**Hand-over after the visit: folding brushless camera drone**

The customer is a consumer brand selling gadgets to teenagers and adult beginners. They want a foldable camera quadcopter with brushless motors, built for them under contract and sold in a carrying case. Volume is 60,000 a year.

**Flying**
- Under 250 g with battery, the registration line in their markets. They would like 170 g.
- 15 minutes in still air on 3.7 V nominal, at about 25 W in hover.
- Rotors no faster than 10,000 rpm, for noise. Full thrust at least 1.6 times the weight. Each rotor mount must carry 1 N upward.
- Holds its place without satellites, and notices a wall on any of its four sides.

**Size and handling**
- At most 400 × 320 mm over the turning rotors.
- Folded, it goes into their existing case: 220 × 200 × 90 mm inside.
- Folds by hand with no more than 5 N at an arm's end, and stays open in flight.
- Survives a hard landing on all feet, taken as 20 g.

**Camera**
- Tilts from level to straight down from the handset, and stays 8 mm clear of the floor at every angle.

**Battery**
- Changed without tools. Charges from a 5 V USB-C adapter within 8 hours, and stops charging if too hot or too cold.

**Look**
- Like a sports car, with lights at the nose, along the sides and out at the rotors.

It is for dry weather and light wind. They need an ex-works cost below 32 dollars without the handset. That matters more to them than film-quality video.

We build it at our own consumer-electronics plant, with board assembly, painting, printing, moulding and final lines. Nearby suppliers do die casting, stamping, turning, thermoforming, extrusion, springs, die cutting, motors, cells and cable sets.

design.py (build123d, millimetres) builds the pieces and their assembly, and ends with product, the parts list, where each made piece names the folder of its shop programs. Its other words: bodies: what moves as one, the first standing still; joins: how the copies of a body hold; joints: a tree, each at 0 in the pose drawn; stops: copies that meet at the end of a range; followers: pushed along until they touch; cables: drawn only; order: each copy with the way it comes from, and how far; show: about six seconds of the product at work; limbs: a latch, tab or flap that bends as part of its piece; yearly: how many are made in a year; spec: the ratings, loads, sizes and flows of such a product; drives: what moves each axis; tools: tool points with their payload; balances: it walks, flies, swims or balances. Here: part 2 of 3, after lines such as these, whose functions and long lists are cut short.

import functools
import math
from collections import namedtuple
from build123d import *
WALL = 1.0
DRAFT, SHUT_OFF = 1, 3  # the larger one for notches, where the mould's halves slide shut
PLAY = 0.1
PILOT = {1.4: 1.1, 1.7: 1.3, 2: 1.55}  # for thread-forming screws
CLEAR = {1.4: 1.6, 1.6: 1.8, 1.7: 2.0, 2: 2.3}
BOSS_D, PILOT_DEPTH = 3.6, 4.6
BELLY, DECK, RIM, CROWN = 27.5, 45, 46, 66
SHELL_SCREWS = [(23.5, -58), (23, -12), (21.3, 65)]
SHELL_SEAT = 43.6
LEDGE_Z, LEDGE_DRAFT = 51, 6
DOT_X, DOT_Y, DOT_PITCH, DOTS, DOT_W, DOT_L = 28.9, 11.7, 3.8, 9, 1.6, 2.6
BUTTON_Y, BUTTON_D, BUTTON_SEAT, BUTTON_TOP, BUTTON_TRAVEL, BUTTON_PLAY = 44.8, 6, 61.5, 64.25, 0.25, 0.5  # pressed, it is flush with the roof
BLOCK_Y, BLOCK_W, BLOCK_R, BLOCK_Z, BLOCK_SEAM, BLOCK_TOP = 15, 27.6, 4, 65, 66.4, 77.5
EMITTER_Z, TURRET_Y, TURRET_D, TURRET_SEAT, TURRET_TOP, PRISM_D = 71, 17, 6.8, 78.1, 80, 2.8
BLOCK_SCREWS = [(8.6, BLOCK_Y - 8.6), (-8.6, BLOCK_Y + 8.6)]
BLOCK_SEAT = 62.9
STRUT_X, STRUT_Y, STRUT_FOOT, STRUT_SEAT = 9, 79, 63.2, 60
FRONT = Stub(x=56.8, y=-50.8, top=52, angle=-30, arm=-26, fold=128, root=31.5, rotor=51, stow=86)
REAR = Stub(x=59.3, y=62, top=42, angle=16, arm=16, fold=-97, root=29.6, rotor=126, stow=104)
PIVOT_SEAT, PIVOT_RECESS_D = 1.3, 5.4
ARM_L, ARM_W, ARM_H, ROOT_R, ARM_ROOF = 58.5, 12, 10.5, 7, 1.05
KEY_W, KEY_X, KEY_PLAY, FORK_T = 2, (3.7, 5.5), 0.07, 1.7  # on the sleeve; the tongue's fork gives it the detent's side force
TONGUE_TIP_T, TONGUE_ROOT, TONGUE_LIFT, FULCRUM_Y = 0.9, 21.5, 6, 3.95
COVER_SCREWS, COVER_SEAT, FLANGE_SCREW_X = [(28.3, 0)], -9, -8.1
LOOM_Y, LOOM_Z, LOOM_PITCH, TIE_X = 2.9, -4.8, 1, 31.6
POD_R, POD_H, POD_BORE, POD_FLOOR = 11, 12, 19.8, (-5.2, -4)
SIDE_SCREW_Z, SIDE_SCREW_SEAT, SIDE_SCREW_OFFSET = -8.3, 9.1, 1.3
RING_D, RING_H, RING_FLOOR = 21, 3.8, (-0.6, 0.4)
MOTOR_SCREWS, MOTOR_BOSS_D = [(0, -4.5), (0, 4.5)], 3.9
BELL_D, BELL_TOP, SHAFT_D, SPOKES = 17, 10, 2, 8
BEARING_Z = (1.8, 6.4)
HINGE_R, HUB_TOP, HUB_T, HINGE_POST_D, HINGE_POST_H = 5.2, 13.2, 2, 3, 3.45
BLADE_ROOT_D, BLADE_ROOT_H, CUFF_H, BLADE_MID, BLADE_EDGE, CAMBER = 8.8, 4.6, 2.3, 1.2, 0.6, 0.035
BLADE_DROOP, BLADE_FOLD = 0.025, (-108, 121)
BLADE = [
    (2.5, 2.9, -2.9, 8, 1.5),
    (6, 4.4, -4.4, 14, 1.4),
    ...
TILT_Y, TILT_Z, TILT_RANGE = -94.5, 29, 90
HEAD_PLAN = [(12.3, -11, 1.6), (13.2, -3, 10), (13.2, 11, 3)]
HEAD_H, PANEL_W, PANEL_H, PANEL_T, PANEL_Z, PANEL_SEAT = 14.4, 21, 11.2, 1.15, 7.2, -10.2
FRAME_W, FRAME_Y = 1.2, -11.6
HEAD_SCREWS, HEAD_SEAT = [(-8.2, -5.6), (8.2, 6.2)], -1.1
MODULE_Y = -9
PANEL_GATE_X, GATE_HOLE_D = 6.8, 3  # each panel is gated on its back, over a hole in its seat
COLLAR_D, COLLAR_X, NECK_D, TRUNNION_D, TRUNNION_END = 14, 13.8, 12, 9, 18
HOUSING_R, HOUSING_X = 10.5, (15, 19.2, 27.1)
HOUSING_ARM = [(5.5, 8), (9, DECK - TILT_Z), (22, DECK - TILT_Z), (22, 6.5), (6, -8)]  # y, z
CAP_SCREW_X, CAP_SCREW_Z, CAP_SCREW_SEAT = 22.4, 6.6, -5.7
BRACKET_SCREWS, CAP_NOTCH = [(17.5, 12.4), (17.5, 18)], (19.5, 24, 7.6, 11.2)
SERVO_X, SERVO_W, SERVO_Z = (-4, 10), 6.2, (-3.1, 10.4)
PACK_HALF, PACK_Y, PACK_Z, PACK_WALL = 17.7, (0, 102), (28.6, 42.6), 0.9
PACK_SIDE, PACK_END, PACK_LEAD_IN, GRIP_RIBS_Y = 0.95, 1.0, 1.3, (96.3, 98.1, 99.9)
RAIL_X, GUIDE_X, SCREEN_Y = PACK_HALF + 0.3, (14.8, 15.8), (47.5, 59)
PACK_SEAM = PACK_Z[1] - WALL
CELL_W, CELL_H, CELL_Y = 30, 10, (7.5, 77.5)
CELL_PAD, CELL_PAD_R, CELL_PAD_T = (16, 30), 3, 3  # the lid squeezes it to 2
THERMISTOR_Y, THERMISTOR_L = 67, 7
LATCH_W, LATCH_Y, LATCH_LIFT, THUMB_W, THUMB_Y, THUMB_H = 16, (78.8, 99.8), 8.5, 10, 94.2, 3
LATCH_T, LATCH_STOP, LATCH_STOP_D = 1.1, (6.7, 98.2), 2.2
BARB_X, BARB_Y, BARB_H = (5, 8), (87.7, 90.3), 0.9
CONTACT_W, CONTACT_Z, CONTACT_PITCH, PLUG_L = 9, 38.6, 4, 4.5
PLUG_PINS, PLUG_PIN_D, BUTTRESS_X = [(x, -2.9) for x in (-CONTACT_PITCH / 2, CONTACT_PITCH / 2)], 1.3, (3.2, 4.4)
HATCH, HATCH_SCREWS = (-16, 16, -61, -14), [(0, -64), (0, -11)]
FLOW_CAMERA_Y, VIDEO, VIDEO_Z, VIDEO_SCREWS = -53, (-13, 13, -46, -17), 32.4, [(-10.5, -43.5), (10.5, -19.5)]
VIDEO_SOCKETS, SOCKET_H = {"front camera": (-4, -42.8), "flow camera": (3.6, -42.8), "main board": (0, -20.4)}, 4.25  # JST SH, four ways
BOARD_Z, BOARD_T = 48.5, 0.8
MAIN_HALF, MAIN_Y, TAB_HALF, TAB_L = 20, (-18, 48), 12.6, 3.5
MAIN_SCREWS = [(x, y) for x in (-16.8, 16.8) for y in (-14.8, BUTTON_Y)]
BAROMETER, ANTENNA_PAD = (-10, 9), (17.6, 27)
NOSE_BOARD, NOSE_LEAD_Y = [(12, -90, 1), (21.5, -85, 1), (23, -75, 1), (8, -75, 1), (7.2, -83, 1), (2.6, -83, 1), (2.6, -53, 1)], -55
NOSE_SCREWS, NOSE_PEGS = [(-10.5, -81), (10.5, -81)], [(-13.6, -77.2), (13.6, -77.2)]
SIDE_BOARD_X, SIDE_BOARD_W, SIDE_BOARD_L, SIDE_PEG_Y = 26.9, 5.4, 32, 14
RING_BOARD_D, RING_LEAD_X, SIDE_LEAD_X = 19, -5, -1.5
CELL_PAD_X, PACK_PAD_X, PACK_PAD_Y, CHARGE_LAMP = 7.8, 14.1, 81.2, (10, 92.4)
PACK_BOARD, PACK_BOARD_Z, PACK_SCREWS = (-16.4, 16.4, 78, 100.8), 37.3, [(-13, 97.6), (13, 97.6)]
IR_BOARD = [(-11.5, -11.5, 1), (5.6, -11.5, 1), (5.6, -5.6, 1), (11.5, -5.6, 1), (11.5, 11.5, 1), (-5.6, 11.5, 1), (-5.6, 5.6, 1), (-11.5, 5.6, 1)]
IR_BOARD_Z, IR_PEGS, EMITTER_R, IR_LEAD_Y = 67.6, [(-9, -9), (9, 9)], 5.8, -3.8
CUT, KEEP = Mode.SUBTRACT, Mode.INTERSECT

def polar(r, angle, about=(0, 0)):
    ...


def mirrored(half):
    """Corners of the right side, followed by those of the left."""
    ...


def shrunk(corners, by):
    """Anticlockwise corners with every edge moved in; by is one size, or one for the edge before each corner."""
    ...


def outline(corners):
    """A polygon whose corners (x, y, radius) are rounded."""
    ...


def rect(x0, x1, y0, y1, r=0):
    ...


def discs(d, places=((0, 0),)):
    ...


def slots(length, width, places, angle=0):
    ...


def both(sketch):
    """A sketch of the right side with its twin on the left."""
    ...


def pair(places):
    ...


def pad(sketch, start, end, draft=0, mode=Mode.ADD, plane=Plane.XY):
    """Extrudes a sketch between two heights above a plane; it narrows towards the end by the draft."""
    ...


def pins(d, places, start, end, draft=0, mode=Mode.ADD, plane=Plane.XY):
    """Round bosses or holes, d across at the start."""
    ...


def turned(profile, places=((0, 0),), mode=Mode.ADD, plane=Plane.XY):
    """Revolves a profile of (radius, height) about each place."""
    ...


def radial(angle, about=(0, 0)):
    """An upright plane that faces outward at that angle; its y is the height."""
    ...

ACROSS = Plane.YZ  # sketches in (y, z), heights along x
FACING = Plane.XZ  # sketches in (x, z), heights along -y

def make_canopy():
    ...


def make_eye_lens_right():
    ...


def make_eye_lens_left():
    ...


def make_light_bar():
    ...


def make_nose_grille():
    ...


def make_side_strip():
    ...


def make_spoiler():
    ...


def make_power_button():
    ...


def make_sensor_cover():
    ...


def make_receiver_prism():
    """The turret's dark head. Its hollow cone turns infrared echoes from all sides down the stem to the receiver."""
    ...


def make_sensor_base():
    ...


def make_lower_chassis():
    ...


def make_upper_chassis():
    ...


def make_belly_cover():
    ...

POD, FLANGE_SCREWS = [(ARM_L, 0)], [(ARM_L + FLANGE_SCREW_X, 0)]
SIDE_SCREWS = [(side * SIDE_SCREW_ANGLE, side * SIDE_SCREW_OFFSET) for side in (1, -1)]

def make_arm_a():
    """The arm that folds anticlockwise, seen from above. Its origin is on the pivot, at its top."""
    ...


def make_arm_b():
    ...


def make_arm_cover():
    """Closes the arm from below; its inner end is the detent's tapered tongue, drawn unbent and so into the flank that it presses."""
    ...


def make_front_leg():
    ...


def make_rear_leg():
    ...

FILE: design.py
def make_light_ring():
    """Its shoulder lies on the pod's rim, so the motor on its floor is carried all round."""
    low, high = RING_FLOOR
    spigot, bore = POD_BORE / 2 - 0.15, BELL_D / 2 + 0.45
    with BuildPart() as part:
        turned([(2.6, low), (spigot, low), (spigot, 0), (RING_D / 2, 0), (RING_D / 2 - 0.5, RING_H, 0.5), (bore + 0.05, RING_H), (bore, high), (2.6, high)])
        windows = [Rot(Z=angle) * rect(5.6, 8.5, -2.7, 2.7, 0.8) for angle in (60, 180, 300)]  # one passes the motor's plug
        pad(discs(CLEAR[1.6], MOTOR_SCREWS) + windows, low, high, mode=CUT)
    return part.part


HINGES = [(HINGE_R, 0), (-HINGE_R, 0)]


def make_propeller_hub():
    r = HINGE_POST_D / 2
    with BuildPart() as part:
        pins(6.6, [(0, 0)], HUB_TOP - HUB_T, BELL_TOP, 2)
        pad(slots(2 * HINGE_R + 6.8, 6.8, [(0, 0)]), HUB_TOP - HUB_T, HUB_TOP)
        top = HUB_TOP + HINGE_POST_H
        turned([(0, HUB_TOP), (r, HUB_TOP), (r - 0.03, top - 0.2), (r - 0.2, top), (0, top)], HINGES)
        pins(PILOT[1.4], HINGES, top, BELL_TOP, mode=CUT)
        bore = (SHAFT_D - 0.08) / 2  # pressed on the shaft's knurl
        turned([(0, BELL_TOP), (bore + 0.3, BELL_TOP), (bore, BELL_TOP + 0.3), (bore, HUB_TOP), (0, HUB_TOP)], mode=CUT)
    return part.part


def camber_line(row):
    """Leading edge, control point and trailing edge of a blade's section, as (y, z)."""
    reach, lead, trail, pitch, _ = row
    slope, middle = math.tan(math.radians(pitch)), 0.4 * trail + 0.6 * lead
    return [Vector(y, BLADE_MID - reach * BLADE_DROOP + y * slope + lift) for y, lift in ((lead, 0), (middle, 2 * CAMBER * (lead - trail)), (trail, 0))]


@functools.cache
def make_blade_a():
    """The blade that turns anticlockwise, seen from above. Its origin is on the hinge."""
    sections = []
    for row in BLADE:
        rise = [Vector(0, t / 2) for t in (BLADE_EDGE, 2 * row[4] - BLADE_EDGE, BLADE_EDGE)]
        with BuildSketch(ACROSS.offset(row[0])) as section:
            with BuildLine():
                back = Bezier(*[p + t for p, t in zip(camber_line(row), rise)])
                face = Bezier(*[p - t for p, t in zip(camber_line(row), rise)])
                Line(back @ 0, face @ 0)
                Line(back @ 1, face @ 1)
            make_face()
        sections.append(section.sketch)
    r, bore, seat = BLADE_ROOT_D / 2, HINGE_POST_D / 2 + PLAY, HINGE_POST_H - 0.2
    with BuildPart() as part:
        loft(sections)
        turned([(bore, 0), (r, 0), (r, CUFF_H - 0.3), (r - 0.3, CUFF_H), (r - 0.33, BLADE_ROOT_H, 0.3), (r - 1.1, BLADE_ROOT_H), (r - 1.15, seat), (bore, seat)])
    return part.part


def make_blade_b():
    with BuildPart() as part:
        add(mirror(make_blade_a(), Plane.XZ, mode=Mode.PRIVATE))
    return part.part


# ---------------------------------------------------------------- Camera


@functools.cache
def head_half(inset):
    """The upper half of the camera head, or what lies that far inside it."""
    top, reach = HEAD_H - inset, HEAD_H + 0.3 - inset
    front = HEAD_PLAN[0][1] + 1.8 * inset
    with BuildPart() as part:
        pad(outline(shrunk(mirrored(HEAD_PLAN), [1.8 * inset] + [inset] * 5)), 0, top, DRAFT)
        half = HEAD_PLAN[1][0] - inset
        pad(outline(mirrored([(half + 0.1, -1), (half - 0.1, top, 4 - inset)])), -15, 15, mode=KEEP, plane=FACING)
        with BuildSketch() as side:
            with BuildLine():
                arc = CenterArc((0, 0), reach, -5, 95)
                Polyline(arc @ 1, (front + 1.3, reach), (front - 0.5, reach - 1.8), (front - 0.5, -2), arc @ 0)
            make_face()
        pad(side.sketch, -15, 15, mode=KEEP, plane=ACROSS)
    return part.part


def panel_outline(grow=0):
    return rect(-PANEL_W / 2 - grow, PANEL_W / 2 + grow, -PANEL_H / 2 - grow, PANEL_H / 2 + grow, 2 + grow)


@functools.cache
def head_shell():
    """What both halves of the head have in common: the shell, a framed panel seat and half of each trunnion."""
    neck = HOUSING_X[0] - 0.2
    with BuildPart() as part:
        add(head_half(0))
        frame = Pos(0, PANEL_Z) * panel_outline(FRAME_W)
        pad(frame, 9.6, -FRAME_Y - 0.4, plane=FACING)
        pad(frame, -FRAME_Y - 0.4, -FRAME_Y, 35, plane=FACING)
        journal = [(11, COLLAR_D / 2), (COLLAR_X - 0.5, COLLAR_D / 2), (COLLAR_X, NECK_D / 2), (neck, NECK_D / 2), (neck, TRUNNION_D / 2), (TRUNNION_END - 0.4, TRUNNION_D / 2), (TRUNNION_END, TRUNNION_D / 2 - 0.3)]
        turned([(0, -TRUNNION_END), *[(r, -x) for x, r in journal[::-1]], *[(r, x) for x, r in journal], (0, TRUNNION_END)], plane=ACROSS)
        split(bisect_by=Plane.XY)
        add(head_half(WALL), mode=CUT)
        pins(TRUNNION_D - 2.4, [(0, 0)], -TRUNNION_END, TRUNNION_END, mode=CUT, plane=ACROSS)
        pad(Pos(0, PANEL_Z) * panel_outline(PLAY), -PANEL_SEAT, 12, mode=CUT, plane=FACING)
        pins(GATE_HOLE_D, [(PANEL_GATE_X, PANEL_Z)], 8.8, 12, mode=CUT, plane=FACING)
    return part.part


def make_camera_upper_shell():
    half = SERVO_W / 2 + 0.05
    with BuildPart() as part:
        add(head_shell())
        with BuildPart():  # servo pocket and bosses
            for y0, y1 in ((half - 0.03, half + 1.15), (-half - 1.15, -half + 0.03)):
                pad(rect(SERVO_X[0] - 1.3, 4.5, y0, y1), HEAD_H, 0.5, 0.5)
            pad(rect(SERVO_X[0] - 1.15, SERVO_X[0] - 0.02, -half - 0.6, half + 0.6), HEAD_H, 5, 0.5)
            pad(rect(-2, -1, -half - 0.3, half + 0.3) + rect(2.5, 3.5, -half - 0.3, half + 0.3), HEAD_H, SERVO_Z[1], 0.5)
            pins(BOSS_D - 0.2, HEAD_SCREWS, HEAD_H, 0, 0.5)
            add(head_half(0.5), mode=KEEP)
        pins(PILOT[1.4], HEAD_SCREWS, 0, 5.5, mode=CUT)
    return part.part


def make_camera_lower_shell():
    with BuildPart() as part:
        add(head_shell())
        with BuildPart():  # servo rest, camera cradle and screw tubes
            pad(rect(-0.6, 0.6, -2.5, 2.5), HEAD_H, -SERVO_Z[0], 0.5)
            pad(both(rect(1.5, 2.5, -9.8, -5.5)), HEAD_H, PANEL_Z + 4)
            pins(5.1, HEAD_SCREWS, HEAD_H, 0, 0.5)
            add(head_half(0.5), mode=KEEP)
        pins(3.15, HEAD_SCREWS, HEAD_H, -HEAD_SEAT, 0.5, CUT)
        pins(CLEAR[1.4], HEAD_SCREWS, 0, -HEAD_SEAT, mode=CUT)
        pins(4.8, [(0, PANEL_Z)], 8.5, 12, mode=CUT, plane=FACING)
        mirror(about=Plane.XY, mode=Mode.REPLACE)
    return part.part


def make_blank_panel():
    with BuildPart() as part:
        pad(panel_outline(), 0, PANEL_T)
        chamfer(part.faces().sort_by(Axis.Z)[-1].edges(), 0.25)
    return part.part


def make_lens_panel():
    with BuildPart() as part:
        add(make_blank_panel())
        for r in (5.1, 3.8):
            turned([(r - 0.8, PANEL_T), (r, PANEL_T), (r - 0.2, PANEL_T + 0.25), (r - 0.6, PANEL_T + 0.25)])
        turned([(0, 0), (2.3, 0), (2.3, PANEL_T - 0.4), (2.7, PANEL_T), (0, PANEL_T)], mode=CUT)
    return part.part


def housing_outline(inset):
    """The round housing and the arm that reaches back to the nose's underside."""
    with BuildSketch() as sketch:
        add(discs(2 * HOUSING_R) + outline(HOUSING_ARM[::-1]))
        fillet(sketch.vertices(), 2.2)
        if inset:
            offset(amount=-inset)
    return sketch.sketch


def cap_lug(grow=0):
    return rect(CAP_SCREW_SEAT + WALL + PLAY - grow, -0.6 + grow, CAP_SCREW_Z - 1.6 - grow, CAP_SCREW_Z + 1.6 + grow, 0.4)


@functools.cache
def make_camera_bracket_right():
    inner, seam, _ = HOUSING_X
    top = DECK - TILT_Z
    with BuildPart() as part:
        pad(housing_outline(0), seam - 0.4, inner, 0.5, plane=ACROSS)
        chamfer(part.faces().sort_by(Axis.X)[0].edges(), 0.3)
        pad(housing_outline(0), seam - 0.4, seam, 35, plane=ACROSS)
        pad(housing_outline(WALL + 0.1), seam, inner + WALL, DRAFT, CUT, ACROSS)
        # Bearing, screw blocks and the cap's lug
        r = TRUNNION_D / 2 + 0.12
        pins(2 * r + 2, [(0, 0)], inner + WALL, TRUNNION_END, plane=ACROSS)
        turned([(0, inner), (r + 0.3, inner), (r, inner + 0.3), (r, seam), (0, seam)], mode=CUT, plane=ACROSS)
        for x, y in BRACKET_SCREWS:
            pad(rect(y - 1.6, y + 1.6, top - PILOT_DEPTH - WALL, top - 0.5), inner + WALL, seam, 0.5, plane=ACROSS)
            pad(rect(y - 1.5, y + 1.5, top - 3, top - WALL - 0.2), seam, seam + 0.8, plane=ACROSS)  # registers the cap
        pins(PILOT[1.4], BRACKET_SCREWS, top, top - PILOT_DEPTH, mode=CUT)
        pad(cap_lug(), inner + WALL, CAP_SCREW_X + 1.7, 0.5, plane=ACROSS)
        pad(rect(-HOUSING_R, -1, CAP_SCREW_Z + 0.4, HOUSING_R) & discs(2 * HOUSING_R - 1), inner + WALL, seam, 0.5, plane=ACROSS)  # ties the lug to the wall
        pins(PILOT[1.4], [(CAP_SCREW_X, CAP_SCREW_Z)], 5, -1, mode=CUT, plane=FACING)
    return part.part


def make_camera_bracket_left():
    with BuildPart() as part:
        add(mirror(make_camera_bracket_right(), Plane.YZ, mode=Mode.PRIVATE))
    return part.part


def cap_recess():
    """For the screw's head. It is open at the top, so that no feather edge is left on the round wall."""
    return slots(5.1, 3.1, [(CAP_SCREW_X, CAP_SCREW_Z + 1)], 90)


@functools.cache
def camera_cap():
    _, seam, outer = HOUSING_X
    with BuildPart() as part:
        pad(housing_outline(0), seam, outer, 0.5, plane=ACROSS)
        chamfer(part.faces().sort_by(Axis.X)[-1].edges(), 1.2)
        pins(11.5, [(0, 0)], outer, outer + 0.7, 25, plane=ACROSS)
        pins(2 * HOUSING_R + 0.6, [(0, 0)], seam, seam + 1.2, SHUT_OFF, plane=ACROSS)
        with BuildPart(mode=CUT) as room:
            pad(housing_outline(WALL), seam, outer - WALL, 0.5, plane=ACROSS)
            chamfer(room.faces().sort_by(Axis.X)[-1].edges(), 0.65)
        seat = rect(-HOUSING_R, CAP_SCREW_SEAT + WALL, CAP_SCREW_Z - 2.5, HOUSING_R) & discs(2 * HOUSING_R - 1.6)
        pad(seat, outer - 0.8, seam + 0.6, 0.5, plane=ACROSS)
        pins(CLEAR[1.4], [(CAP_SCREW_X, CAP_SCREW_Z)], 2, -CAP_SCREW_SEAT, mode=CUT, plane=FACING)
        pad(cap_recess(), HOUSING_R, -CAP_SCREW_SEAT, 0.6, CUT, FACING)
    return part.part


def servo_spline(grow=0):
    return discs(3 + 2 * grow) & rect(-2, 2, -1.1 - grow, 1.1 + grow)


def make_camera_cap_right():
    with BuildPart() as part:
        add(camera_cap())
        mouth = SERVO_X[1] + 1
        pins(5.3, [(0, 0)], HOUSING_X[2] - WALL, mouth, 0.5, plane=ACROSS)  # holds the servo's output still
        pad(servo_spline(0.03), mouth, HOUSING_X[2] - 2, 0.5, CUT, ACROSS)
    return part.part


def make_camera_cap_left():
    with BuildPart() as part:
        add(camera_cap())
        pad(rect(*CAP_NOTCH), HOUSING_X[1], 25, DRAFT, CUT, ACROSS)  # passes the leads
        mirror(about=Plane.YZ, mode=Mode.REPLACE)
    return part.part


# ---------------------------------------------------------------- Battery case


def pack_outline():
    return rect(-PACK_HALF, PACK_HALF, *PACK_Y, 1.8)


def pack_room(inset=0):
    half, end = PACK_HALF - PACK_SIDE - inset, PACK_END + inset
    return rect(-half, half, PACK_Y[0] + end, PACK_Y[1] - end, 0.7)


def pack_notches():
    """In the end walls, for the contacts and for the USB-C socket."""
    return [(rect(-CONTACT_W / 2 - 0.4, CONTACT_W / 2 + 0.4, PACK_Y[0] - 2, PACK_Y[0] + 2), CONTACT_Z - 3),
            (rect(-4.8, 4.8, PACK_Y[1] - 2, PACK_Y[1] + 2), PACK_BOARD_Z + BOARD_T - 0.3)]


def pack_lead_in(inset=0):
    """Cuts the bevel on the tray's lower front edge, or what lies that far inside it."""
    y, z, leg = PACK_Y[0] - 1, PACK_Z[0] - 1, PACK_LEAD_IN + 2 + inset * math.sqrt(2)
    pad(outline([(y, z), (y + leg, z), (y, z + leg)]), -RAIL_X, RAIL_X, mode=CUT, plane=ACROSS)


def make_battery_tray():
    """The cell lies in the middle, its two main leads in the gaps at its sides; the room above it is left for swelling."""
    floor, half = PACK_Z[0] + PACK_WALL, LATCH_W / 2
    with BuildPart() as part:
        pad(pack_outline(), PACK_SEAM, PACK_Z[0], 0.5)
        pad(both(Sketch() + [rect(PACK_HALF - 0.6, PACK_HALF + 0.6, y - 0.55, y + 0.55) for y in GRIP_RIBS_Y]), PACK_SEAM, PACK_Z[0], 0.5)
        pack_lead_in()
        with BuildPart(mode=CUT):
            pad(pack_room(), PACK_SEAM, floor, 0.5)
            pack_lead_in(PACK_WALL)
        pad(both(rect(10.2, 13.6, CELL_Y[0] - 1.2, CELL_Y[0] - 0.2)), floor, floor + 2.5)
        pad(rect(-12, 12, CELL_Y[1] + 0.15, LATCH_Y[0] - 0.1), floor, PACK_BOARD_Z, 0.5)  # shields the cell from the latch's slots and carries the board
        pins(BOSS_D - 0.2, PACK_SCREWS, floor, PACK_BOARD_Z, 0.5)
        pins(PILOT[1.4], PACK_SCREWS, PACK_BOARD_Z, PACK_BOARD_Z - 5.5, mode=CUT)
        pad(rect(-half, half, LATCH_Y[0] - 0.5, LATCH_Y[1]), floor, PACK_Z[0] + LATCH_T)
        sides = slots(LATCH_Y[1] + 1 - LATCH_Y[0], 1, pair([(half + 0.5, (sum(LATCH_Y) + 1) / 2)]), 90)
        pad(sides + rect(-half - 0.5, half + 0.5, LATCH_Y[1], LATCH_Y[1] + 1), PACK_Z[0], floor, mode=CUT)
        barb = [(BARB_Y[0], PACK_Z[0]), (BARB_Y[1] - 0.6, PACK_Z[0] - BARB_H), (BARB_Y[1], PACK_Z[0] - BARB_H), (BARB_Y[1], PACK_Z[0])]
        for side in (1, -1):
            pad(outline(barb), side * BARB_X[0], side * BARB_X[1], plane=ACROSS)
        grooves = slots(THUMB_W - 2, 1.3, [(0, (THUMB_Y + LATCH_Y[1]) / 2 + step) for step in (-1.15, 1.15)])
        pad(rect(-THUMB_W / 2, THUMB_W / 2, THUMB_Y, LATCH_Y[1], 1) - grooves, PACK_Z[0], PACK_Z[0] - THUMB_H, 0.5)
        pad(rect(-3, 3, CELL_Y[0] - 1.4, CELL_Y[0] - 0.05), floor, CONTACT_Z + 1, 0.5)
        for notch, bottom in pack_notches():
            pad(notch, PACK_SEAM, bottom, SHUT_OFF, CUT)
    return part.part


def make_battery_lid():
    """Closed but for the charge lamp's hole. Its two pins reach down through the board and stop the latch before it yields."""
    reach = LATCH_STOP[1] + LATCH_STOP_D / 2 - 0.1 - LATCH_Y[0]
    with BuildPart() as part:
        pad(pack_outline(), PACK_SEAM, PACK_Z[1])
        chamfer(part.faces().sort_by(Axis.Z)[-1].edges(), 0.3)
        lip = pack_room(0.15) - pack_room(WALL + 0.15) - rect(-11, 11, -1, 105) - rect(-20, 20, 7, 38) - rect(-20, 20, 46, 94)
        pad(lip, PACK_SEAM, PACK_SEAM - 1)
        pad(slots(22, 1, [(0, y) for y in GRIP_RIBS_Y]), PACK_Z[1], PACK_Z[1] + 0.6)
        pins(LATCH_STOP_D, pair([LATCH_STOP]), PACK_SEAM, PACK_Z[0] + LATCH_T + reach * math.tan(math.radians(LATCH_LIFT)), 0.5)
        pins(1.5, [CHARGE_LAMP], PACK_SEAM, PACK_Z[1], mode=CUT)
    return part.part


def make_cell_pad():
    with BuildPart() as part:
        pad(rect(-CELL_PAD[0] / 2, CELL_PAD[0] / 2, -CELL_PAD[1] / 2, CELL_PAD[1] / 2, CELL_PAD_R), 0, CELL_PAD_T)
    return part.part


# ---------------------------------------------------------------- Bare boards


def board(shape, holes):
    with BuildPart() as part:
        pad(shape - holes, 0, BOARD_T)
    return part.part


def make_main_board():
    front, rear = MAIN_Y
    half = [(TAB_HALF, front - TAB_L, 1), (TAB_HALF, front, 1), (MAIN_HALF, front, 2), (MAIN_HALF, rear, 2), (TAB_HALF, rear, 1), (TAB_HALF, rear + TAB_L, 1)]
    return board(outline(mirrored(half)), discs(CLEAR[1.4], MAIN_SCREWS) + discs(PLUG_PIN_D + 0.2, PLUG_PINS))


def make_nose_light_board():
    return board(outline(mirrored(NOSE_BOARD)), discs(CLEAR[1.7], NOSE_SCREWS) + discs(1.6, NOSE_PEGS))


def make_side_light_board():
    return board(rect(-SIDE_BOARD_W / 2, SIDE_BOARD_W / 2, -SIDE_BOARD_L / 2, SIDE_BOARD_L / 2, 1), discs(1.6, [(0, SIDE_PEG_Y), (0, -SIDE_PEG_Y)]))


def make_ring_light_board():
    return board(discs(RING_BOARD_D), discs(MOTOR_BOSS_D + 0.2, MOTOR_SCREWS))


def make_sensor_board():
    leads = [(Rot(Z=angle) * Pos(EMITTER_R, y)).position for angle in (0, 90, 180, 270) for y in (-1.27, 1.27)]
    return board(outline(IR_BOARD), discs(1.6, IR_PEGS) + discs(0.9, leads))


def make_battery_board():
    return board(rect(*PACK_BOARD, 1), discs(CLEAR[1.4], PACK_SCREWS) + discs(LATCH_STOP_D + 0.4, pair([LATCH_STOP])))


# ---------------------------------------------------------------- Bought parts


def make_motor_base():
    """Base and bearing tube of the 1303 outrunner; heights as on the arm."""
    z = RING_FLOOR[1]
    with BuildPart() as part:
        turned([(2.5, z), (6, z), (6, z + 2.6), (3.1, z + 2.6), (3.1, 8.4), (2.5, 8.4), (2.5, BEARING_Z[1]), (2, BEARING_Z[1]), (2, BEARING_Z[0] + 2), (2.5, BEARING_Z[0] + 2)])
        pad(rect(-7.6, -5, -1.8, 1.8, 0.4), z, z + 1.8)
        pins(1.6, [polar(4.5, angle) for angle in (0, 90, 180, 270)], z, z + 2.6, mode=CUT)
    return part.part


def make_motor_stator():
    """Nine wound teeth."""
    with BuildPart() as part:
        turned([(3.1, 4.3), (3.8, 4.3), (3.8, 7.3), (3.1, 7.3)])
        pad(Sketch() + [Rot(Z=40 * k) * (rect(5.9, 7, -1.8, 1.8) & discs(13.4)) for k in range(9)], 4.3, 7.3)
        for k in range(9):
            pad(rect(-1.15, 1.15, 3.3, 8.5, 0.9), 3.5, 6, plane=radial(40 * k))
    return part.part


def make_motor_bearing():
    with BuildPart() as part:  # 2 x 5 x 2
        turned([(1.01, 0), (1.4, 0), (1.4, 0.15), (2.1, 0.15), (2.1, 0), (2.5, 0), (2.5, 2), (2.1, 2), (2.1, 1.85), (1.4, 1.85), (1.4, 2), (1.01, 2)])
    return part.part

def make_motor_rotor():
    """Spoked bell with twelve magnets, the shaft and its clip."""
    r, s = BELL_D / 2, SHAFT_D / 2
    with BuildPart() as part:  # the knurl on the shaft's end is drawn plain
        turned([(r - 0.6, 3.3), (r, 3.3), (r, BELL_TOP - 0.2), (r - 0.2, BELL_TOP), (r - 0.6, BELL_TOP)])
        pad(Sketch() + [Rot(Z=30 * k) * rect(6.9, r - 0.55, -1.5, 1.5) for k in range(12)], 4, 7.6)
        pad(Sketch() + [Rot(Z=22.5 + 360 * k / SPOKES) * rect(3, r - 0.3, -0.3, 0.3) for k in range(SPOKES)], BELL_TOP - 0.9, BELL_TOP - 0.1)
        low, high = BEARING_Z[0] - 0.02, BEARING_Z[1] + 2.02
        turned([(0, 0.8), (s, 0.8), (s, low - 0.4), (1.8, low - 0.4), (1.8, low), (s, low), (s, high), (1.4, high), (1.4, BELL_TOP - 1), (3.7, BELL_TOP - 1), (3.7, BELL_TOP), (s, BELL_TOP), (s, HUB_TOP - 0.3), (s - 0.2, HUB_TOP - 0.1), (0, HUB_TOP - 0.1)])
    return part.part


def make_servo_case():
    half = SERVO_W / 2
    with BuildPart() as part:
        pad(rect(-half, half, *SERVO_Z, 0.5), *SERVO_X, plane=ACROSS)
        pad(rect(-half, half, SERVO_Z[0] - 2.4, SERVO_Z[1] + 2.4, 2), 5.2, 6.2, plane=ACROSS)
        pins(3.06, [(0, 0)], SERVO_X[1] - 5, SERVO_X[1], mode=CUT, plane=ACROSS)
    return part.part


def make_servo_output():
    with BuildPart() as part:  # the spline is drawn as two flats
        pins(3, [(0, 0)], SERVO_X[1] - 4.98, SERVO_X[1] + 0.8, plane=ACROSS)
        pad(servo_spline(), SERVO_X[1] + 0.8, SERVO_X[1] + 4, plane=ACROSS)
    return part.part


def make_camera_module():
    """8 x 8 module that looks along z; its shoulder is at z = 0."""
    with BuildPart() as part:
        pad(rect(-4, 4, -4, 4, 0.4), -3.6, 0)
        turned([(0, 0), (2.2, 0), (2.2, 1.7), (1.5, 1.7), (1.2, 1.3), (0.8, 1.3), (0.5, 1.5), (0, 1.55)])
    return part.part


def make_video_module():
    with BuildPart() as part:
        pad(rect(*VIDEO, 1) - discs(CLEAR[1.4], VIDEO_SCREWS), 0, BOARD_T)
        pad(rect(-8, 8, -39, -24, 0.5), BOARD_T, BOARD_T + 2)
        pad(Sketch() + [Pos(*place) * rect(-3, 3, -1.45, 1.45) for place in VIDEO_SOCKETS.values()], BOARD_T, BOARD_T + SOCKET_H)
    return part.part


def make_cell():
    with BuildPart() as part:
        pad(rect(-CELL_W / 2, CELL_W / 2, 0, CELL_H, 2), -CELL_Y[1], -CELL_Y[0], plane=FACING)
    return part.part


def make_cell_thermistor():
    with BuildPart() as part:
        pad(rect(-1.8, 1.8, -THERMISTOR_L, 0, 1), 0, 0.5)
    return part.part


def contact_body(y0, y1, wall):
    """A connector housing whose grooves slide over the edges of a notch in that wall."""
    half = CONTACT_W / 2
    return rect(-half - 1, half + 1, y0, y1) - both(rect(half, half + 2, *wall))


def make_battery_plug():
    with BuildPart() as part:
        pad(contact_body(-PLUG_L, -0.15, (-1.45, 0)), -3, 3)
        pins(PLUG_PIN_D, PLUG_PINS, 3, BOARD_Z + BOARD_T + 0.7 - CONTACT_Z)
        pad(both(rect(CONTACT_PITCH / 2 - 0.3, CONTACT_PITCH / 2 + 0.3, -0.15, 4)), -1.5, 1.5)
    return part.part


def make_battery_socket():
    with BuildPart() as part:
        pad(contact_body(0.05, 6.1, (0, PACK_END + 0.1)), -3, 3)
        pad(both(rect(CONTACT_PITCH / 2 - 0.32, CONTACT_PITCH / 2 + 0.32, 0, 4.4)), -1.8, 1.8, mode=CUT)
    return part.part


def make_switch_body():
    with BuildPart() as part:  # its solder legs are left out
        pad(rect(-3, 3, -3, 3), 0, 3.5)
        pins(3.5, [(0, 0)], 1, 3.5, mode=CUT)
    return part.part


def make_switch_plunger():
    with BuildPart() as part:
        pins(3.44, [(0, 0)], 1 + BUTTON_TRAVEL, 7)
    return part.part


def make_emitter():
    """3 mm infrared lamp that looks along x, with its leads bent down into the board."""
    z = EMITTER_Z - IR_BOARD_Z
    with BuildPart() as part:
        turned([(0, 7.3), (1.9, 7.3), (1.9, 8.2), (1.5, 8.2), (1.5, 12.4, 1.45), (0, 12.4)], [(0, z)], plane=ACROSS)
        lead = outline([(EMITTER_R - 0.25, -0.6), (EMITTER_R + 0.25, -0.6), (EMITTER_R + 0.25, z - 0.25), (7.4, z - 0.25), (7.4, z + 0.25), (EMITTER_R - 0.25, z + 0.25, 0.5)])
        for y in (-1.27, 1.27):
            pad(lead, y - 0.25, y + 0.25, plane=FACING)
    return part.part


def make_barometer_foam():
    with BuildPart() as part:
        pad(rect(-2.8, 2.8, -2.8, 2.8, 0.5), 0, 3)
        pad(rect(-1.7, 1.7, -1.7, 1.7), 0, 1.2, mode=CUT)
    return part.part


def make_cable_tie():
    """Drawn tight round an arm's wires, which run along x, and trimmed."""
    with BuildPart() as part:
        pins(4, [(0, 0)], -0.9, 0.9, plane=ACROSS)
        pad(rect(-4.2, -1.6, -1.5, 1.5, 0.4), -1.6, 1.6, plane=ACROSS)
        pins(2.4, [(0, 0)], -2, 2, mode=CUT, plane=ACROSS)
    return part.part


def screw(d, length, head_d, head_h, point, washer_d=0):
    """A pan-head screw with a cross recess, and a washer formed on its head if that has a size; its origin is under the head."""
    r, h = d / 2, head_d / 2
    with BuildPart() as part:
        turned([(0, -length), (r - point / 2, -length), (r, point - length), (r, 0), (h, 0), (h, head_h, 0.55 * head_h), (0, head_h)])
        if washer_d:
            pins(washer_d, [(0, 0)], 0, 0.3)
        pad(rect(-0.55 * d, 0.55 * d, -0.12 * d, 0.12 * d) + rect(-0.12 * d, 0.12 * d, -0.55 * d, 0.55 * d), 0.35 * head_h, head_h, mode=CUT)
    return part.part


def tapping_screw(d, length):
    return screw(d, length, 1.9 * d, 0.83 * d, 0.8 * d)


def make_blade_screw():
    """Washer-head screw with a hexagon socket."""
    with BuildPart() as part:
        turned([(0, -4), (0.2, -4), (0.7, -3), (0.7, 0), (2.7, 0), (2.7, 0.5), (1.8, 0.6), (1.6, 1.2), (0, 1.2)])
        pad(outline([polar(0.87, 60 * k) for k in range(6)]), 0.3, 1.2, mode=CUT)
    return part.part


# ---------------------------------------------------------------- Where the pieces stand

Corner = namedtuple("Corner", "name stub side")
CORNERS = [Corner("front right", FRONT, 1), Corner("front left", FRONT, -1), Corner("rear right", REAR, 1), Corner("rear left", REAR, -1)]
ARM_A, ARM_B = [CORNERS[0], CORNERS[3]], [CORNERS[1], CORNERS[2]]  # the A arms carry the clockwise B blades
UPSIDE_DOWN = Rot(X=180)
TILT = Pos(0, TILT_Y, TILT_Z)
BLOCK = Pos(0, BLOCK_Y)
MAIN_TOP = BOARD_Z + BOARD_T
PAD_Z = PACK_Z[0] + PACK_WALL + CELL_H


def heading(corner, angle):
    return angle if corner.side > 0 else 180 - angle


def pivot(corner, angle):
    return Location((corner.side * corner.stub.x, corner.stub.y, corner.stub.top), (0, 0, heading(corner, angle)))


def arm(corner):
    return pivot(corner, corner.stub.arm)


def pod(corner):
    return arm(corner) * Pos(ARM_L, 0)


def rotor(corner):
    return Location(pod(corner).position, (0, 0, heading(corner, corner.stub.rotor)))


def hinges(corner):
    return [rotor(corner) * Rot(Z=angle) * Pos(HINGE_R, 0, HUB_TOP + 0.05) for angle in (0, 180)]


def side_screws(corner):
    return [pod(corner) * radial(angle).location * Pos(offset, SIDE_SCREW_Z, SIDE_SCREW_SEAT) for angle, offset in SIDE_SCREWS]


def fold_side(corner):
    """The side of the arm, along its y, toward which it folds."""
    return 1 if corner in ARM_A else -1


def from_above(places, z, within=Pos()):
    return [within * Pos(x, y, z) for x, y in places]


def from_below(places, z, within=Pos()):
    return [within * Pos(x, y, z) * UPSIDE_DOWN for x, y in places]


def on_face(x, y, z):
    """A place on the camera whose z looks forward."""
    return TILT * Pos(x, y, z) * Rot(X=90)


if __name__ == "__main__":
    arm_a, arm_b, arm_cover, front_leg, rear_leg = make_arm_a(), make_arm_b(), make_arm_cover(), make_front_leg(), make_rear_leg()
    light_ring, ring_board, hub, blade_a, blade_b = make_light_ring(), make_ring_light_board(), make_propeller_hub(), make_blade_a(), make_blade_b()
    motor_base, motor_stator, motor_bearing, motor_rotor = make_motor_base(), make_motor_stator(), make_motor_bearing(), make_motor_rotor()
    side_strip, side_board, emitter, camera_module = make_side_strip(), make_side_light_board(), make_emitter(), make_camera_module()
    pivot_screw, long_screw, small_screw = tapping_screw(2, 8), tapping_screw(1.7, 7), tapping_screw(1.4, 4)
    motor_screw, blade_screw, thin_screw, cable_tie = screw(1.6, 8, 2.8, 1.1, 0.2, 4), make_blade_screw(), tapping_screw(1.4, 6), make_cable_tie()
    assembly = Compound(children=[
        Pos() * make_lower_chassis(),  # Lower chassis-1
        Pos() * make_upper_chassis(),  # Upper chassis-1
        Pos() * make_canopy(),  # Canopy-1
        Pos() * make_belly_cover(),  # Belly cover-1
        Pos() * make_spoiler(),  # Spoiler-1
        Pos() * make_eye_lens_right(),  # Right eye lens-1
        Pos() * make_eye_lens_left(),  # Left eye lens-1
        Pos() * make_light_bar(),  # Light bar lens-1
        Pos() * make_nose_grille(),  # Nose grille lens-1
        *[Pos(side * DOT_X, DOT_Y, LEDGE_Z) * Rot(Z=turn) * side_strip for side, turn in ((1, 0), (-1, 180))],  # Side strip lens
        BLOCK * make_sensor_cover(),  # Sensor cover-1
        Pos(0, TURRET_Y) * make_receiver_prism(),  # Receiver prism-1
        BLOCK * make_sensor_base(),  # Sensor base-1
        BLOCK * Pos(Z=IR_BOARD_Z) * make_sensor_board(),  # Sensor board-1
        *[BLOCK * Pos(Z=IR_BOARD_Z) * Rot(Z=angle) * emitter for angle in (0, 90, 180, 270)],  # Infrared emitter
        Pos(0, BUTTON_Y, BUTTON_SEAT) * make_power_button(),  # Power button-1
        Pos(0, BUTTON_Y, MAIN_TOP) * make_switch_body(),  # Power switch-1
        Pos(0, BUTTON_Y, MAIN_TOP) * make_switch_plunger(),  # Switch plunger-1
        Pos(Z=BOARD_Z) * make_main_board(),  # Main board-1
        Pos(*BAROMETER, MAIN_TOP) * make_barometer_foam(),  # Barometer foam-1
        Pos(Z=BOARD_Z) * make_nose_light_board(),  # Nose light board-1
        *[Pos(side * SIDE_BOARD_X, DOT_Y, RIM) * Rot(Z=turn) * side_board for side, turn in ((1, 0), (-1, 180))],  # Side light board
        Pos(Z=VIDEO_Z) * make_video_module(),  # Video module-1
        Pos(0, FLOW_CAMERA_Y, BELLY) * UPSIDE_DOWN * camera_module,  # Flow camera-1
        Pos(0, PACK_Y[0], CONTACT_Z) * make_battery_plug(),  # Battery plug-1
        Pos() * make_battery_tray(),  # Battery tray-1
        Pos() * make_battery_lid(),  # Battery lid-1
        Pos(Z=PACK_Z[0] + PACK_WALL) * make_cell(),  # Battery cell-1
        Pos(0, sum(CELL_Y) / 2, PAD_Z) * make_cell_pad(),  # Cell pad-1
        Pos(0, THERMISTOR_Y + THERMISTOR_L, PAD_Z) * make_cell_thermistor(),  # Cell thermistor-1
        Pos(Z=PACK_BOARD_Z) * make_battery_board(),  # Battery board-1
        Pos(0, PACK_Y[0], CONTACT_Z) * make_battery_socket(),  # Battery socket-1
        TILT * make_camera_upper_shell(),  # Camera upper shell-1
        TILT * make_camera_lower_shell(),  # Camera lower shell-1
        on_face(0, PANEL_SEAT, PANEL_Z) * make_blank_panel(),  # Blank panel-1
        on_face(0, PANEL_SEAT, -PANEL_Z) * make_lens_panel(),  # Lens panel-1
        on_face(0, MODULE_Y, -PANEL_Z) * camera_module,  # Front camera-1
        TILT * make_servo_case(),  # Tilt servo-1
        TILT * make_servo_output(),  # Servo output-1
        TILT * make_camera_bracket_right(),  # Right camera bracket-1
        TILT * make_camera_bracket_left(),  # Left camera bracket-1
        TILT * make_camera_cap_right(),  # Right camera cap-1
        TILT * make_camera_cap_left(),  # Left camera cap-1
        *[arm(c) * arm_a for c in ARM_A],  # Arm A
        *[arm(c) * arm_b for c in ARM_B],  # Arm B
        *[arm(c) * arm_cover for c in CORNERS],  # Arm cover
        *[arm(c) * Pos(TIE_X, fold_side(c) * LOOM_Y, LOOM_Z) * Rot(X=90 - 90 * fold_side(c)) * cable_tie for c in CORNERS],  # Cable tie
        *[pod(c) * Pos(Z=-POD_H) * front_leg for c in CORNERS[:2]],  # Front leg
        *[pod(c) * Pos(Z=-POD_H) * rear_leg for c in CORNERS[2:]],  # Rear leg
        *[pod(c) * Pos(Z=POD_FLOOR[1]) * ring_board for c in CORNERS],  # Ring light board
        *[pod(c) * light_ring for c in CORNERS],  # Light ring
        *[pod(c) * motor_base for c in CORNERS],  # Motor base
        *[pod(c) * motor_stator for c in CORNERS],  # Motor stator
        *[pod(c) * Pos(Z=z) * motor_bearing for c in CORNERS for z in BEARING_Z],  # Motor bearing
        *[rotor(c) * motor_rotor for c in CORNERS],  # Motor rotor
        *[rotor(c) * hub for c in CORNERS],  # Propeller hub
        *[place * blade_a for c in ARM_B for place in hinges(c)],  # Propeller blade A
        *[place * blade_b for c in ARM_A for place in hinges(c)],  # Propeller blade B
        *[place * Pos(Z=HINGE_POST_H - 0.05) * blade_screw for c in CORNERS for place in hinges(c)],  # Blade screw
        *[place * motor_screw for c in CORNERS for place in from_below(MOTOR_SCREWS, POD_FLOOR[0], pod(c))],  # Motor screw
        *[place * small_screw for c in CORNERS for place in from_below(COVER_SCREWS, COVER_SEAT, arm(c))],  # Arm cover screw
        *[place * small_screw for c in CORNERS for place in side_screws(c)],  # Leg screw
        *[place * thin_screw for c in CORNERS for place in from_below(FLANGE_SCREWS, -POD_H, arm(c))],  # Flange screw
        *[arm(c) * Pos(Z=PIVOT_SEAT) * pivot_screw for c in CORNERS],  # Pivot screw
        *[place * long_screw for place in from_below(pair(SHELL_SCREWS), SHELL_SEAT)],  # Shell screw
        *[place * thin_screw for place in from_below(BLOCK_SCREWS, BLOCK_SEAT)],  # Sensor screw
        *[place * thin_screw for place in from_below(pair([(STRUT_X, STRUT_Y)]), STRUT_SEAT)],  # Spoiler screw
        *[place * small_screw for place in from_above(MAIN_SCREWS, MAIN_TOP)],  # Main board screw
        *[place * long_screw for place in from_below(NOSE_SCREWS, RIM)],  # Nose screw
        *[place * small_screw for place in from_above(VIDEO_SCREWS, VIDEO_Z + BOARD_T)],  # Video screw
        *[place * small_screw for place in from_below(HATCH_SCREWS, BELLY - WALL)],  # Belly screw
        *[place * small_screw for place in from_above(pair(BRACKET_SCREWS), RIM - TILT_Z, TILT)],  # Bracket screw
        *[place * small_screw for place in from_below(HEAD_SCREWS, HEAD_SEAT, TILT)],  # Head screw
        *[on_face(side * CAP_SCREW_X, CAP_SCREW_SEAT, CAP_SCREW_Z) * small_screw for side in (1, -1)],  # Cap screw
        *[place * small_screw for place in from_above(PACK_SCREWS, PACK_BOARD_Z + BOARD_T)],  # Battery board screw
    ])


# ---------------------------------------------------------------- The product

UP, DOWN, AHEAD, BACK, RIGHT, LEFT = [0, 0, 1], [0, 0, -1], [0, -1, 0], [0, 1, 0], [1, 0, 0], [-1, 0, 0]
BLACK = "#202022 plastic"
MOTOR = "brushless outrunner motor 1303, 3800 KV, 3.7 V 3.2 A, 9 teeth and 12 magnets, sensorless, knurled shaft"
SERVO = "micro servo 1.7 g with gears and potentiometer, 3.7 V 0.1 A, 0.007 N m"
SWITCH = "tactile push switch 6 x 6 x 7, 12 V 50 mA"


def point(place, x=0, y=0, z=0):
    return [round(v, 3) for v in (place * Pos(x, y, z)).position]


def way(place, x, y, z):
    return [round(v, 4) for v in ((place * Pos(x, y, z)).position - place.position).normalized()]


def copies(name, count, group=0):
    """The names of that many copies; with a group, of that set of so many."""
    return [f"{name}-{group * count + k + 1}" for k in range(count)]


def moulded(folder, material="ABS", finish=BLACK):
    return {"folder": folder, "material": material, "finish": finish}


def circuit(folder):
    return {"folder": folder, "material": "FR4", "finish": "green plastic"}


def bought(name, material, finish, grams, **more):
    return {"bought": name, "material": material, "finish": finish, "grams": grams, **more}


def tapping(size):
    return {"bought": f"TAPPING {size}", "finish": "blackened steel"}


def arm_name(corner):
    return f"Arm A-{ARM_A.index(corner) + 1}" if corner in ARM_A else f"Arm B-{ARM_B.index(corner) + 1}"


def leg_name(k):
    return f"{'Front' if k < 2 else 'Rear'} leg-{k % 2 + 1}"


def blade_names(corner):
    return copies("Propeller blade B", 2, ARM_A.index(corner)) if corner in ARM_A else copies("Propeller blade A", 2, ARM_B.index(corner))


def motor_parts(k):
    return [f"Motor base-{k + 1}", f"Motor stator-{k + 1}", *copies("Motor bearing", 2, k)]


def put(names, side=None, travel=20):
    step = {"put": names if isinstance(names, list) else [names]}
    return {**step, "from": side, "travel": travel} if side else step


pieces = {
    "Lower chassis": moulded("lower_chassis"),
    "Upper chassis": moulded("upper_chassis"),
    "Canopy": moulded("canopy"),
    "Belly cover": moulded("belly_cover"),
    "Spoiler": moulded("spoiler"),
    "Right eye lens": moulded("eye_lens_right", "PC", "white plastic"),
    "Left eye lens": moulded("eye_lens_left", "PC", "white plastic"),
    "Light bar lens": moulded("light_bar", "PC", "#f0c8ff plastic"),
    "Nose grille lens": moulded("nose_grille", "PC", "#e6e6e8 plastic"),
    "Side strip lens": moulded("side_strip", "PC", "#9fdcff plastic"),
    "Sensor cover": moulded("sensor_cover"),
    "Receiver prism": moulded("receiver_prism", "PC", "#181420 plastic"),
    "Sensor base": moulded("sensor_base"),
    "Power button": moulded("power_button"),
    "Battery tray": moulded("battery_tray"),
    "Battery lid": moulded("battery_lid"),
    "Cell pad": {"folder": "cell_pad", "material": "foam", "finish": "black rubber"},
    "Camera upper shell": moulded("camera_upper_shell"),
    "Camera lower shell": moulded("camera_lower_shell"),
    "Blank panel": moulded("blank_panel", "acrylic", "#0c0c0e plastic"),
    "Lens panel": moulded("lens_panel", "acrylic", "#0c0c0e plastic"),
    "Right camera bracket": moulded("camera_bracket_right"),
    "Left camera bracket": moulded("camera_bracket_left"),
    "Right camera cap": moulded("camera_cap_right"),
    "Left camera cap": moulded("camera_cap_left"),
    "Arm A": moulded("arm_a"),
    "Arm B": moulded("arm_b"),
    "Arm cover": moulded("arm_cover"),
    "Front leg": moulded("front_leg"),
    "Rear leg": moulded("rear_leg"),
    "Light ring": moulded("light_ring", "PC", "#f6eeff plastic"),
    "Propeller hub": moulded("propeller_hub", "PA6"),
    "Propeller blade A": moulded("blade_a", "PA6"),
    "Propeller blade B": moulded("blade_b", "PA6"),
    "Main board": circuit("main_board"),
    "Nose light board": circuit("nose_light_board"),
    "Side light board": circuit("side_light_board"),
    "Ring light board": circuit("ring_light_board"),
    "Sensor board": circuit("sensor_board"),
    "Battery board": circuit("battery_board"),
    "Motor base": bought(MOTOR, "aluminium", "black paint", 0.8, threads=[
        {"male": False, "d": 1.6, "pitch": 0.35, "from": [x, y, RING_FLOOR[1]], "to": [x, y, RING_FLOOR[1] + 2.6]} for x, y in MOTOR_SCREWS]),
    "Motor stator": bought(MOTOR, "copper", "copper", 2.3),
    "Motor bearing": bought(MOTOR, "steel", "steel", 0.15),
    "Motor rotor": bought(MOTOR, "steel", "chrome", 2.6),
    "Tilt servo": bought(SERVO, "ABS", "#28304a plastic", 1.6),
    "Servo output": bought(SERVO, "acetal", "white plastic", 0.1),
    "Front camera": bought("camera module 1080p 8 x 8 with lens and lead, 3.3 V", "glass", "#101a16 plastic", 0.5),
    "Flow camera": bought("optical-flow camera module 8 x 8 with lens and lead, 3.3 V", "glass", "#101a16 plastic", 0.5),
    "Video module": bought("Wi-Fi video and optical-flow module for two cameras, 3.7 V 1 W", "FR4", "green plastic", 2.6),
    "Battery cell": bought("lithium-polymer battery cell 103070, 3.7 V 2.1 Ah 15 C", "aluminium", "aluminium", 40),
    "Cell thermistor": bought("film NTC thermistor 10k with leads, 0.5 thick", "PET", "#d8a030 plastic", 0.02),
    "Battery plug": bought("two-blade battery connector, plug with board pins, 15 A", "PA6", "black plastic", 0.5),
    "Battery socket": bought("two-blade battery receptacle, 15 A", "PA6", "black plastic", 0.5),
    "Power switch": bought(SWITCH, "PA6", "black plastic", 0.2),
    "Switch plunger": bought(SWITCH, "PA6", "black plastic", 0.05),
    "Infrared emitter": bought("infrared LED 3 mm, 940 nm, 1.3 V 20 mA", "epoxy", "#181420 plastic", 0.06),
    "Barometer foam": bought("self-adhesive open-cell foam cap for barometers", "foam", "black rubber", 0.01),
    "Cable tie": bought("cable tie 1.8 x 71", "PA6", "black plastic", 0.04),
    "Blade screw": bought("washer-head thread-forming screw 1.4 x 4, hexagon socket", "steel", "blackened steel", 0.15, threads=[
        {"male": True, "d": 1.4, "pitch": -0.6, "from": [0, 0, 0], "to": [0, 0, -4]}]),
    # Driven to 0.03 N m, it presses its boss with 10 MPa. Its patch is dry nylon, because an adhesive would crack the ABS and PC.
    "Motor screw": bought("washer-head machine screw M1.6 x 8, cross recess, nylon patch", "steel", "blackened steel", 0.18, threads=[
        {"male": True, "d": 1.6, "pitch": 0.35, "from": [0, 0, 0], "to": [0, 0, -8]}]),
    "Pivot screw": tapping("2x8"),
    **{f"{name} screw": tapping("1.7x7") for name in ("Shell", "Nose")},
    **{f"{name} screw": tapping("1.4x6") for name in ("Flange", "Sensor", "Spoiler")},
    **{f"{name} screw": tapping("1.4x4") for name in ("Arm cover", "Leg", "Head", "Cap", "Bracket", "Video", "Belly", "Main board", "Battery board")},
}

HEAD_PARTS = ["Camera upper shell-1", "Camera lower shell-1", "Blank panel-1", "Lens panel-1", "Front camera-1", "Tilt servo-1", *copies("Head screw", 2)]
PACK_PARTS = ["Battery tray-1", "Battery lid-1", "Battery cell-1", "Cell pad-1", "Cell thermistor-1", "Battery board-1", "Battery socket-1", *copies("Battery board screw", 2)]
bodies = {"frame": ["Lower chassis-1"], "camera": HEAD_PARTS, "battery": PACK_PARTS, "button": ["Power button-1", "Switch plunger-1"]}
joins = [
    *[[lens, "Canopy-1", "glue"] for lens in ("Right eye lens-1", "Left eye lens-1", "Light bar lens-1", "Nose grille lens-1", *copies("Side strip lens", 2))],
    *[[name, "Upper chassis-1", "glue"] for name in copies("Side light board", 2)],
    *[[name, "Sensor board-1", "solder"] for name in copies("Infrared emitter", 4)],
    ["Sensor board-1", "Sensor base-1", "glue"],
    ["Receiver prism-1", "Sensor cover-1", "glue"],
    ["Power switch-1", "Main board-1", "solder"],
    ["Battery plug-1", "Main board-1", "solder"],
    ["Barometer foam-1", "Main board-1", "glue"],
    ["Flow camera-1", "Belly cover-1", "glue"],
    ["Blank panel-1", "Camera upper shell-1", "glue"],
    ["Lens panel-1", "Camera lower shell-1", "glue"],
    ["Front camera-1", "Camera lower shell-1", "glue"],
    ["Battery cell-1", "Battery tray-1", "glue"],
    ["Cell pad-1", "Battery cell-1", "glue"],
    ["Cell thermistor-1", "Battery cell-1", "glue"],
    ["Battery lid-1", "Battery tray-1", "weld"],  # ultrasonic; the bead that melts is left out
]
joints = [
    {"name": "camera tilt", "type": "hinge", "on": "frame", "moves": "camera", "at": point(TILT), "axis": RIGHT, "range": [0, TILT_RANGE]},
    {"name": "battery slide", "type": "slide", "on": "frame", "moves": "battery", "at": [0, PACK_Y[1], CONTACT_Z], "axis": BACK, "range": [0, 100],
     "comes_out": True, "after": {"battery latch": LATCH_LIFT}, "holds_by": ["Battery tray-1", "Lower chassis-1"]},
    {"name": "power button", "type": "slide", "on": "frame", "moves": "button", "at": [0, BUTTON_Y, BUTTON_SEAT], "axis": DOWN, "range": [-BUTTON_PLAY, BUTTON_TRAVEL],
     "holds_by": ["Power switch-1", "Switch plunger-1"]},  # the button lies on the plunger, and lifts through its play without it
]
stops = [
    {"joint": "battery slide", "at": 0, "between": ["Battery tray-1", "Lower chassis-1"]},
    {"joint": "battery latch", "at": LATCH_LIFT, "between": ["battery latch", "Battery lid-1"]},
    {"joint": "power button", "at": -BUTTON_PLAY, "between": ["Power button-1", "Canopy-1"]},
    {"joint": "power button", "at": BUTTON_TRAVEL, "between": ["Switch plunger-1", "Power switch-1"]},
]
limbs = [{"name": "battery latch", "of": "Battery tray-1", "box": [[-LATCH_W / 2 - 0.4, LATCH_Y[0], PACK_Z[0] - THUMB_H - 0.5], [LATCH_W / 2 + 0.4, LATCH_Y[1] + 0.4, PACK_Z[0] + 1.5]],
          "at": [0, LATCH_Y[0], PACK_Z[0] + LATCH_T / 2], "axis": RIGHT, "range": [0, LATCH_LIFT]}]
drives = [{"joint": "camera tilt", "by": ["Servo output-1", "Tilt servo-1"], "rated": 0.004, "peak": 0.007, "speed": 60}]
followers, arm_steps, propeller_steps, stowed, trailing, folded = [], [], [], {}, {}, {FRONT: {}, REAR: {}}

for k, c in enumerate(CORNERS):
    n, fold = k + 1, c.side * c.stub.fold
    bodies[f"{c.name} arm"] = [arm_name(c), f"Arm cover-{n}", leg_name(k), f"Ring light board-{n}", f"Light ring-{n}", *motor_parts(k),
                               *copies("Motor screw", 2, k), f"Arm cover screw-{n}", *copies("Leg screw", 2, k), f"Flange screw-{n}", f"Cable tie-{n}"]
    bodies[f"{c.name} rotor"] = [f"Motor rotor-{n}", f"Propeller hub-{n}", *copies("Blade screw", 2, k)]
    joins += [[f"Propeller hub-{n}", f"Motor rotor-{n}", "press"], [f"Ring light board-{n}", arm_name(c), "glue"]]
    stow = {f"{c.name} rotor": c.side * (c.stub.stow - c.stub.fold - c.stub.rotor)}
    stowed |= stow
    folded[c.stub][f"{c.name} fold"] = fold
    joints += [
        {"name": f"{c.name} fold", "type": "hinge", "on": "frame", "moves": f"{c.name} arm", "at": point(arm(c)), "axis": UP, "range": sorted((0, fold)),
         "after": stow, "lifted": True, "holds_by": [f"Arm cover-{n}", "Lower chassis-1"]},  # silicone grease on post, key and track
        {"name": f"{c.name} rotor", "type": "hinge", "on": f"{c.name} arm", "moves": f"{c.name} rotor", "at": point(pod(c), z=BELL_TOP), "axis": UP},
    ]
    for j, (name, place) in enumerate(zip(blade_names(c), hinges(c)), 1):
        trailing[f"{c.name} blade {j}"] = 70 if c in ARM_A else -70
        bodies[f"{c.name} blade {j}"] = [name]
        joints.append({"name": f"{c.name} blade {j}", "type": "hinge", "on": f"{c.name} rotor", "moves": f"{c.name} blade {j}", "at": point(place), "axis": UP,
                       "range": list(BLADE_FOLD) if c in ARM_B else [-end for end in BLADE_FOLD[::-1]], "holds_by": "load"})  # the spin pulls it straight
    stops += [{"joint": f"{c.name} fold", "at": end, "between": [arm_name(c), "Upper chassis-1"]} for end in (0, fold)]
    limbs.append({"name": f"{c.name} detent", "of": f"Arm cover-{n}", "box": [[KEY_X[0] - 1, -ARM_W / 2, -ARM_H - 2], [TONGUE_ROOT, ARM_W / 2, COVER_SEAT + 2]],
                  "at": point(arm(c), TONGUE_ROOT, 0, (COVER_SEAT + WALL - ARM_H) / 2), "axis": way(arm(c), 0, 1, 0), "range": [0, TONGUE_LIFT]})
    followers.append({"joint": f"{c.name} detent", "between": [f"{c.name} detent", "Lower chassis-1"], "toward": -1})
    drives.append({"joint": f"{c.name} rotor", "by": [f"Motor stator-{n}", f"Motor rotor-{n}"], "rated": 0.006, "peak": 0.0075, "speed": 60000})
    arm_steps += [{"group": f"{c.name} arm", "steps": [
        put(arm_name(c)), put(f"Ring light board-{n}", UP), put(f"Light ring-{n}", UP),
        # The hub is pressed on while the shaft's lower end can be backed, which spares the bearings.
        {"group": f"{c.name} motor", "steps": [put([*motor_parts(k), f"Motor rotor-{n}"]), put(f"Propeller hub-{n}", UP)]}, put(f"@{c.name} motor", UP),
        put(copies("Motor screw", 2, k), DOWN), {"put": [f"Cable tie-{n}"], "in_place": "tied"},
        put(f"Arm cover-{n}", DOWN), put(f"Arm cover screw-{n}", DOWN), put(leg_name(k), DOWN), put(f"Flange screw-{n}", DOWN),
        *[put(name, way(place, 0, 0, 1), 10) for name, place in zip(copies("Leg screw", 2, k), side_screws(c))]]},
        put(f"@{c.name} arm", UP, 60)]
    propeller_steps += [put(blade_names(c), UP), put(copies("Blade screw", 2, k), UP)]

order = [
    put("Lower chassis-1"),
    *arm_steps,
    {"group": "deck", "steps": [
        put("Upper chassis-1"),
        {"group": "camera unit", "steps": [
            put("Camera lower shell-1"),
            {"put": ["Front camera-1"], "path": [[0, 2.4, 0], [0, 0, 25]]},
            put(["Tilt servo-1", "Servo output-1"], UP),
            put("Camera upper shell-1", UP),
            put(copies("Head screw", 2), DOWN),
            put(["Blank panel-1", "Lens panel-1"], AHEAD),
            put("Right camera bracket-1", RIGHT), put("Right camera cap-1", RIGHT),
            put("Left camera bracket-1", LEFT), put("Left camera cap-1", LEFT),
            put(copies("Cap screw", 2), AHEAD)]},
        put("@camera unit", DOWN, 40),
        put(copies("Bracket screw", 4), UP)]},
    put("@deck", UP, 60),
    put(copies("Pivot screw", 4), UP),
    # The belly goes in while the deck's window is open above its sockets, and its lead is plugged into the main board before the canopy.
    {"group": "belly", "steps": [put("Belly cover-1"), put(["Flow camera-1", "Video module-1"], UP), put(copies("Video screw", 2), UP)]},
    put("@belly", DOWN),
    put(copies("Belly screw", 2), DOWN),
    {"group": "controller", "steps": [put("Main board-1"), put(["Power switch-1", "Switch plunger-1"], UP), put("Battery plug-1", DOWN), put("Barometer foam-1", UP)]},
    put("@controller", UP, 30),
    put(["Nose light board-1", *copies("Side light board", 2)], UP),
    put(copies("Main board screw", 4), UP),
    {"group": "canopy", "steps": [
        put("Canopy-1"),
        {"put": ["Nose grille lens-1"], "path": [[0, 4, 0], [0, 0, -15]]},
        put(["Right eye lens-1", "Left eye lens-1", "Light bar lens-1", *copies("Side strip lens", 2)], DOWN),
        put("Spoiler-1", UP),
        {"group": "roof block", "steps": [
            put("Sensor base-1"),
            {"group": "infrared sensor", "steps": [put("Sensor board-1"), put(copies("Infrared emitter", 4), UP)]},
            put("@infrared sensor", UP), put("Sensor cover-1", UP), put("Receiver prism-1", UP)]},
        put("@roof block", UP),
        put([*copies("Sensor screw", 2), *copies("Spoiler screw", 2)], DOWN, 25),
        put("Power button-1", DOWN, 25)]},
    put("@canopy", UP, 40),
    put([*copies("Shell screw", 6), *copies("Nose screw", 2)], DOWN, 40),
    *propeller_steps,
    {"group": "battery", "steps": [
        put("Battery tray-1"), put(["Battery cell-1", "Battery board-1", "Battery socket-1"], UP),
        put(copies("Battery board screw", 2), UP), put(["Cell pad-1", "Cell thermistor-1"], UP), put("Battery lid-1", UP)]},
    put("@battery", BACK, 105),
]

# Rails. VBAT: the cell through its fuse, its protection and the blade contacts, 3.7 V, 7.4 A in hover, 14.2 A at most.
#   VSW: VBAT behind the main board's load switch and a 1.1 A resettable fuse for each side, 3.7 V, 0.6 A on the right and 0.8 A on the left.
#   3V0: the main board's regulator, 0.1 A. VBUS: USB-C on the pack, 5 V, 0.5 A; the charger reads the thermistor on the cell.
# Each motor: its own sensorless three-phase bridge on VBAT, 3.2 A, through a keyed 3 A plug and three 28 AWG wires in its arm, which
#   each carry 2.6 A rms at most. It has no brake or encoder.
# Each light ring: VSW and a data line, through a three-core lead in its arm. Nose and side lights: VSW, through two-core leads.
# Tilt servo with its potentiometer: VSW and a pulse line, through the left trunnion. Front camera: the video module, the same way.
# Video module with the flow camera: VSW and a serial line. Infrared sensor: VSW, a line for each of the four emitters, which flash
#   in turn, and a receiver line, through the roof; the lead's loop lets the canopy be held 90 mm up while it is plugged in.
# The power button wakes the processor. The stop key is on the handset; the processor then shuts all four bridges.
#   A separate watchdog circuit on the main board shuts them if the firmware hangs.
PHASE_D, CORE_D, POWER_D = 0.8, 0.55, 1.6
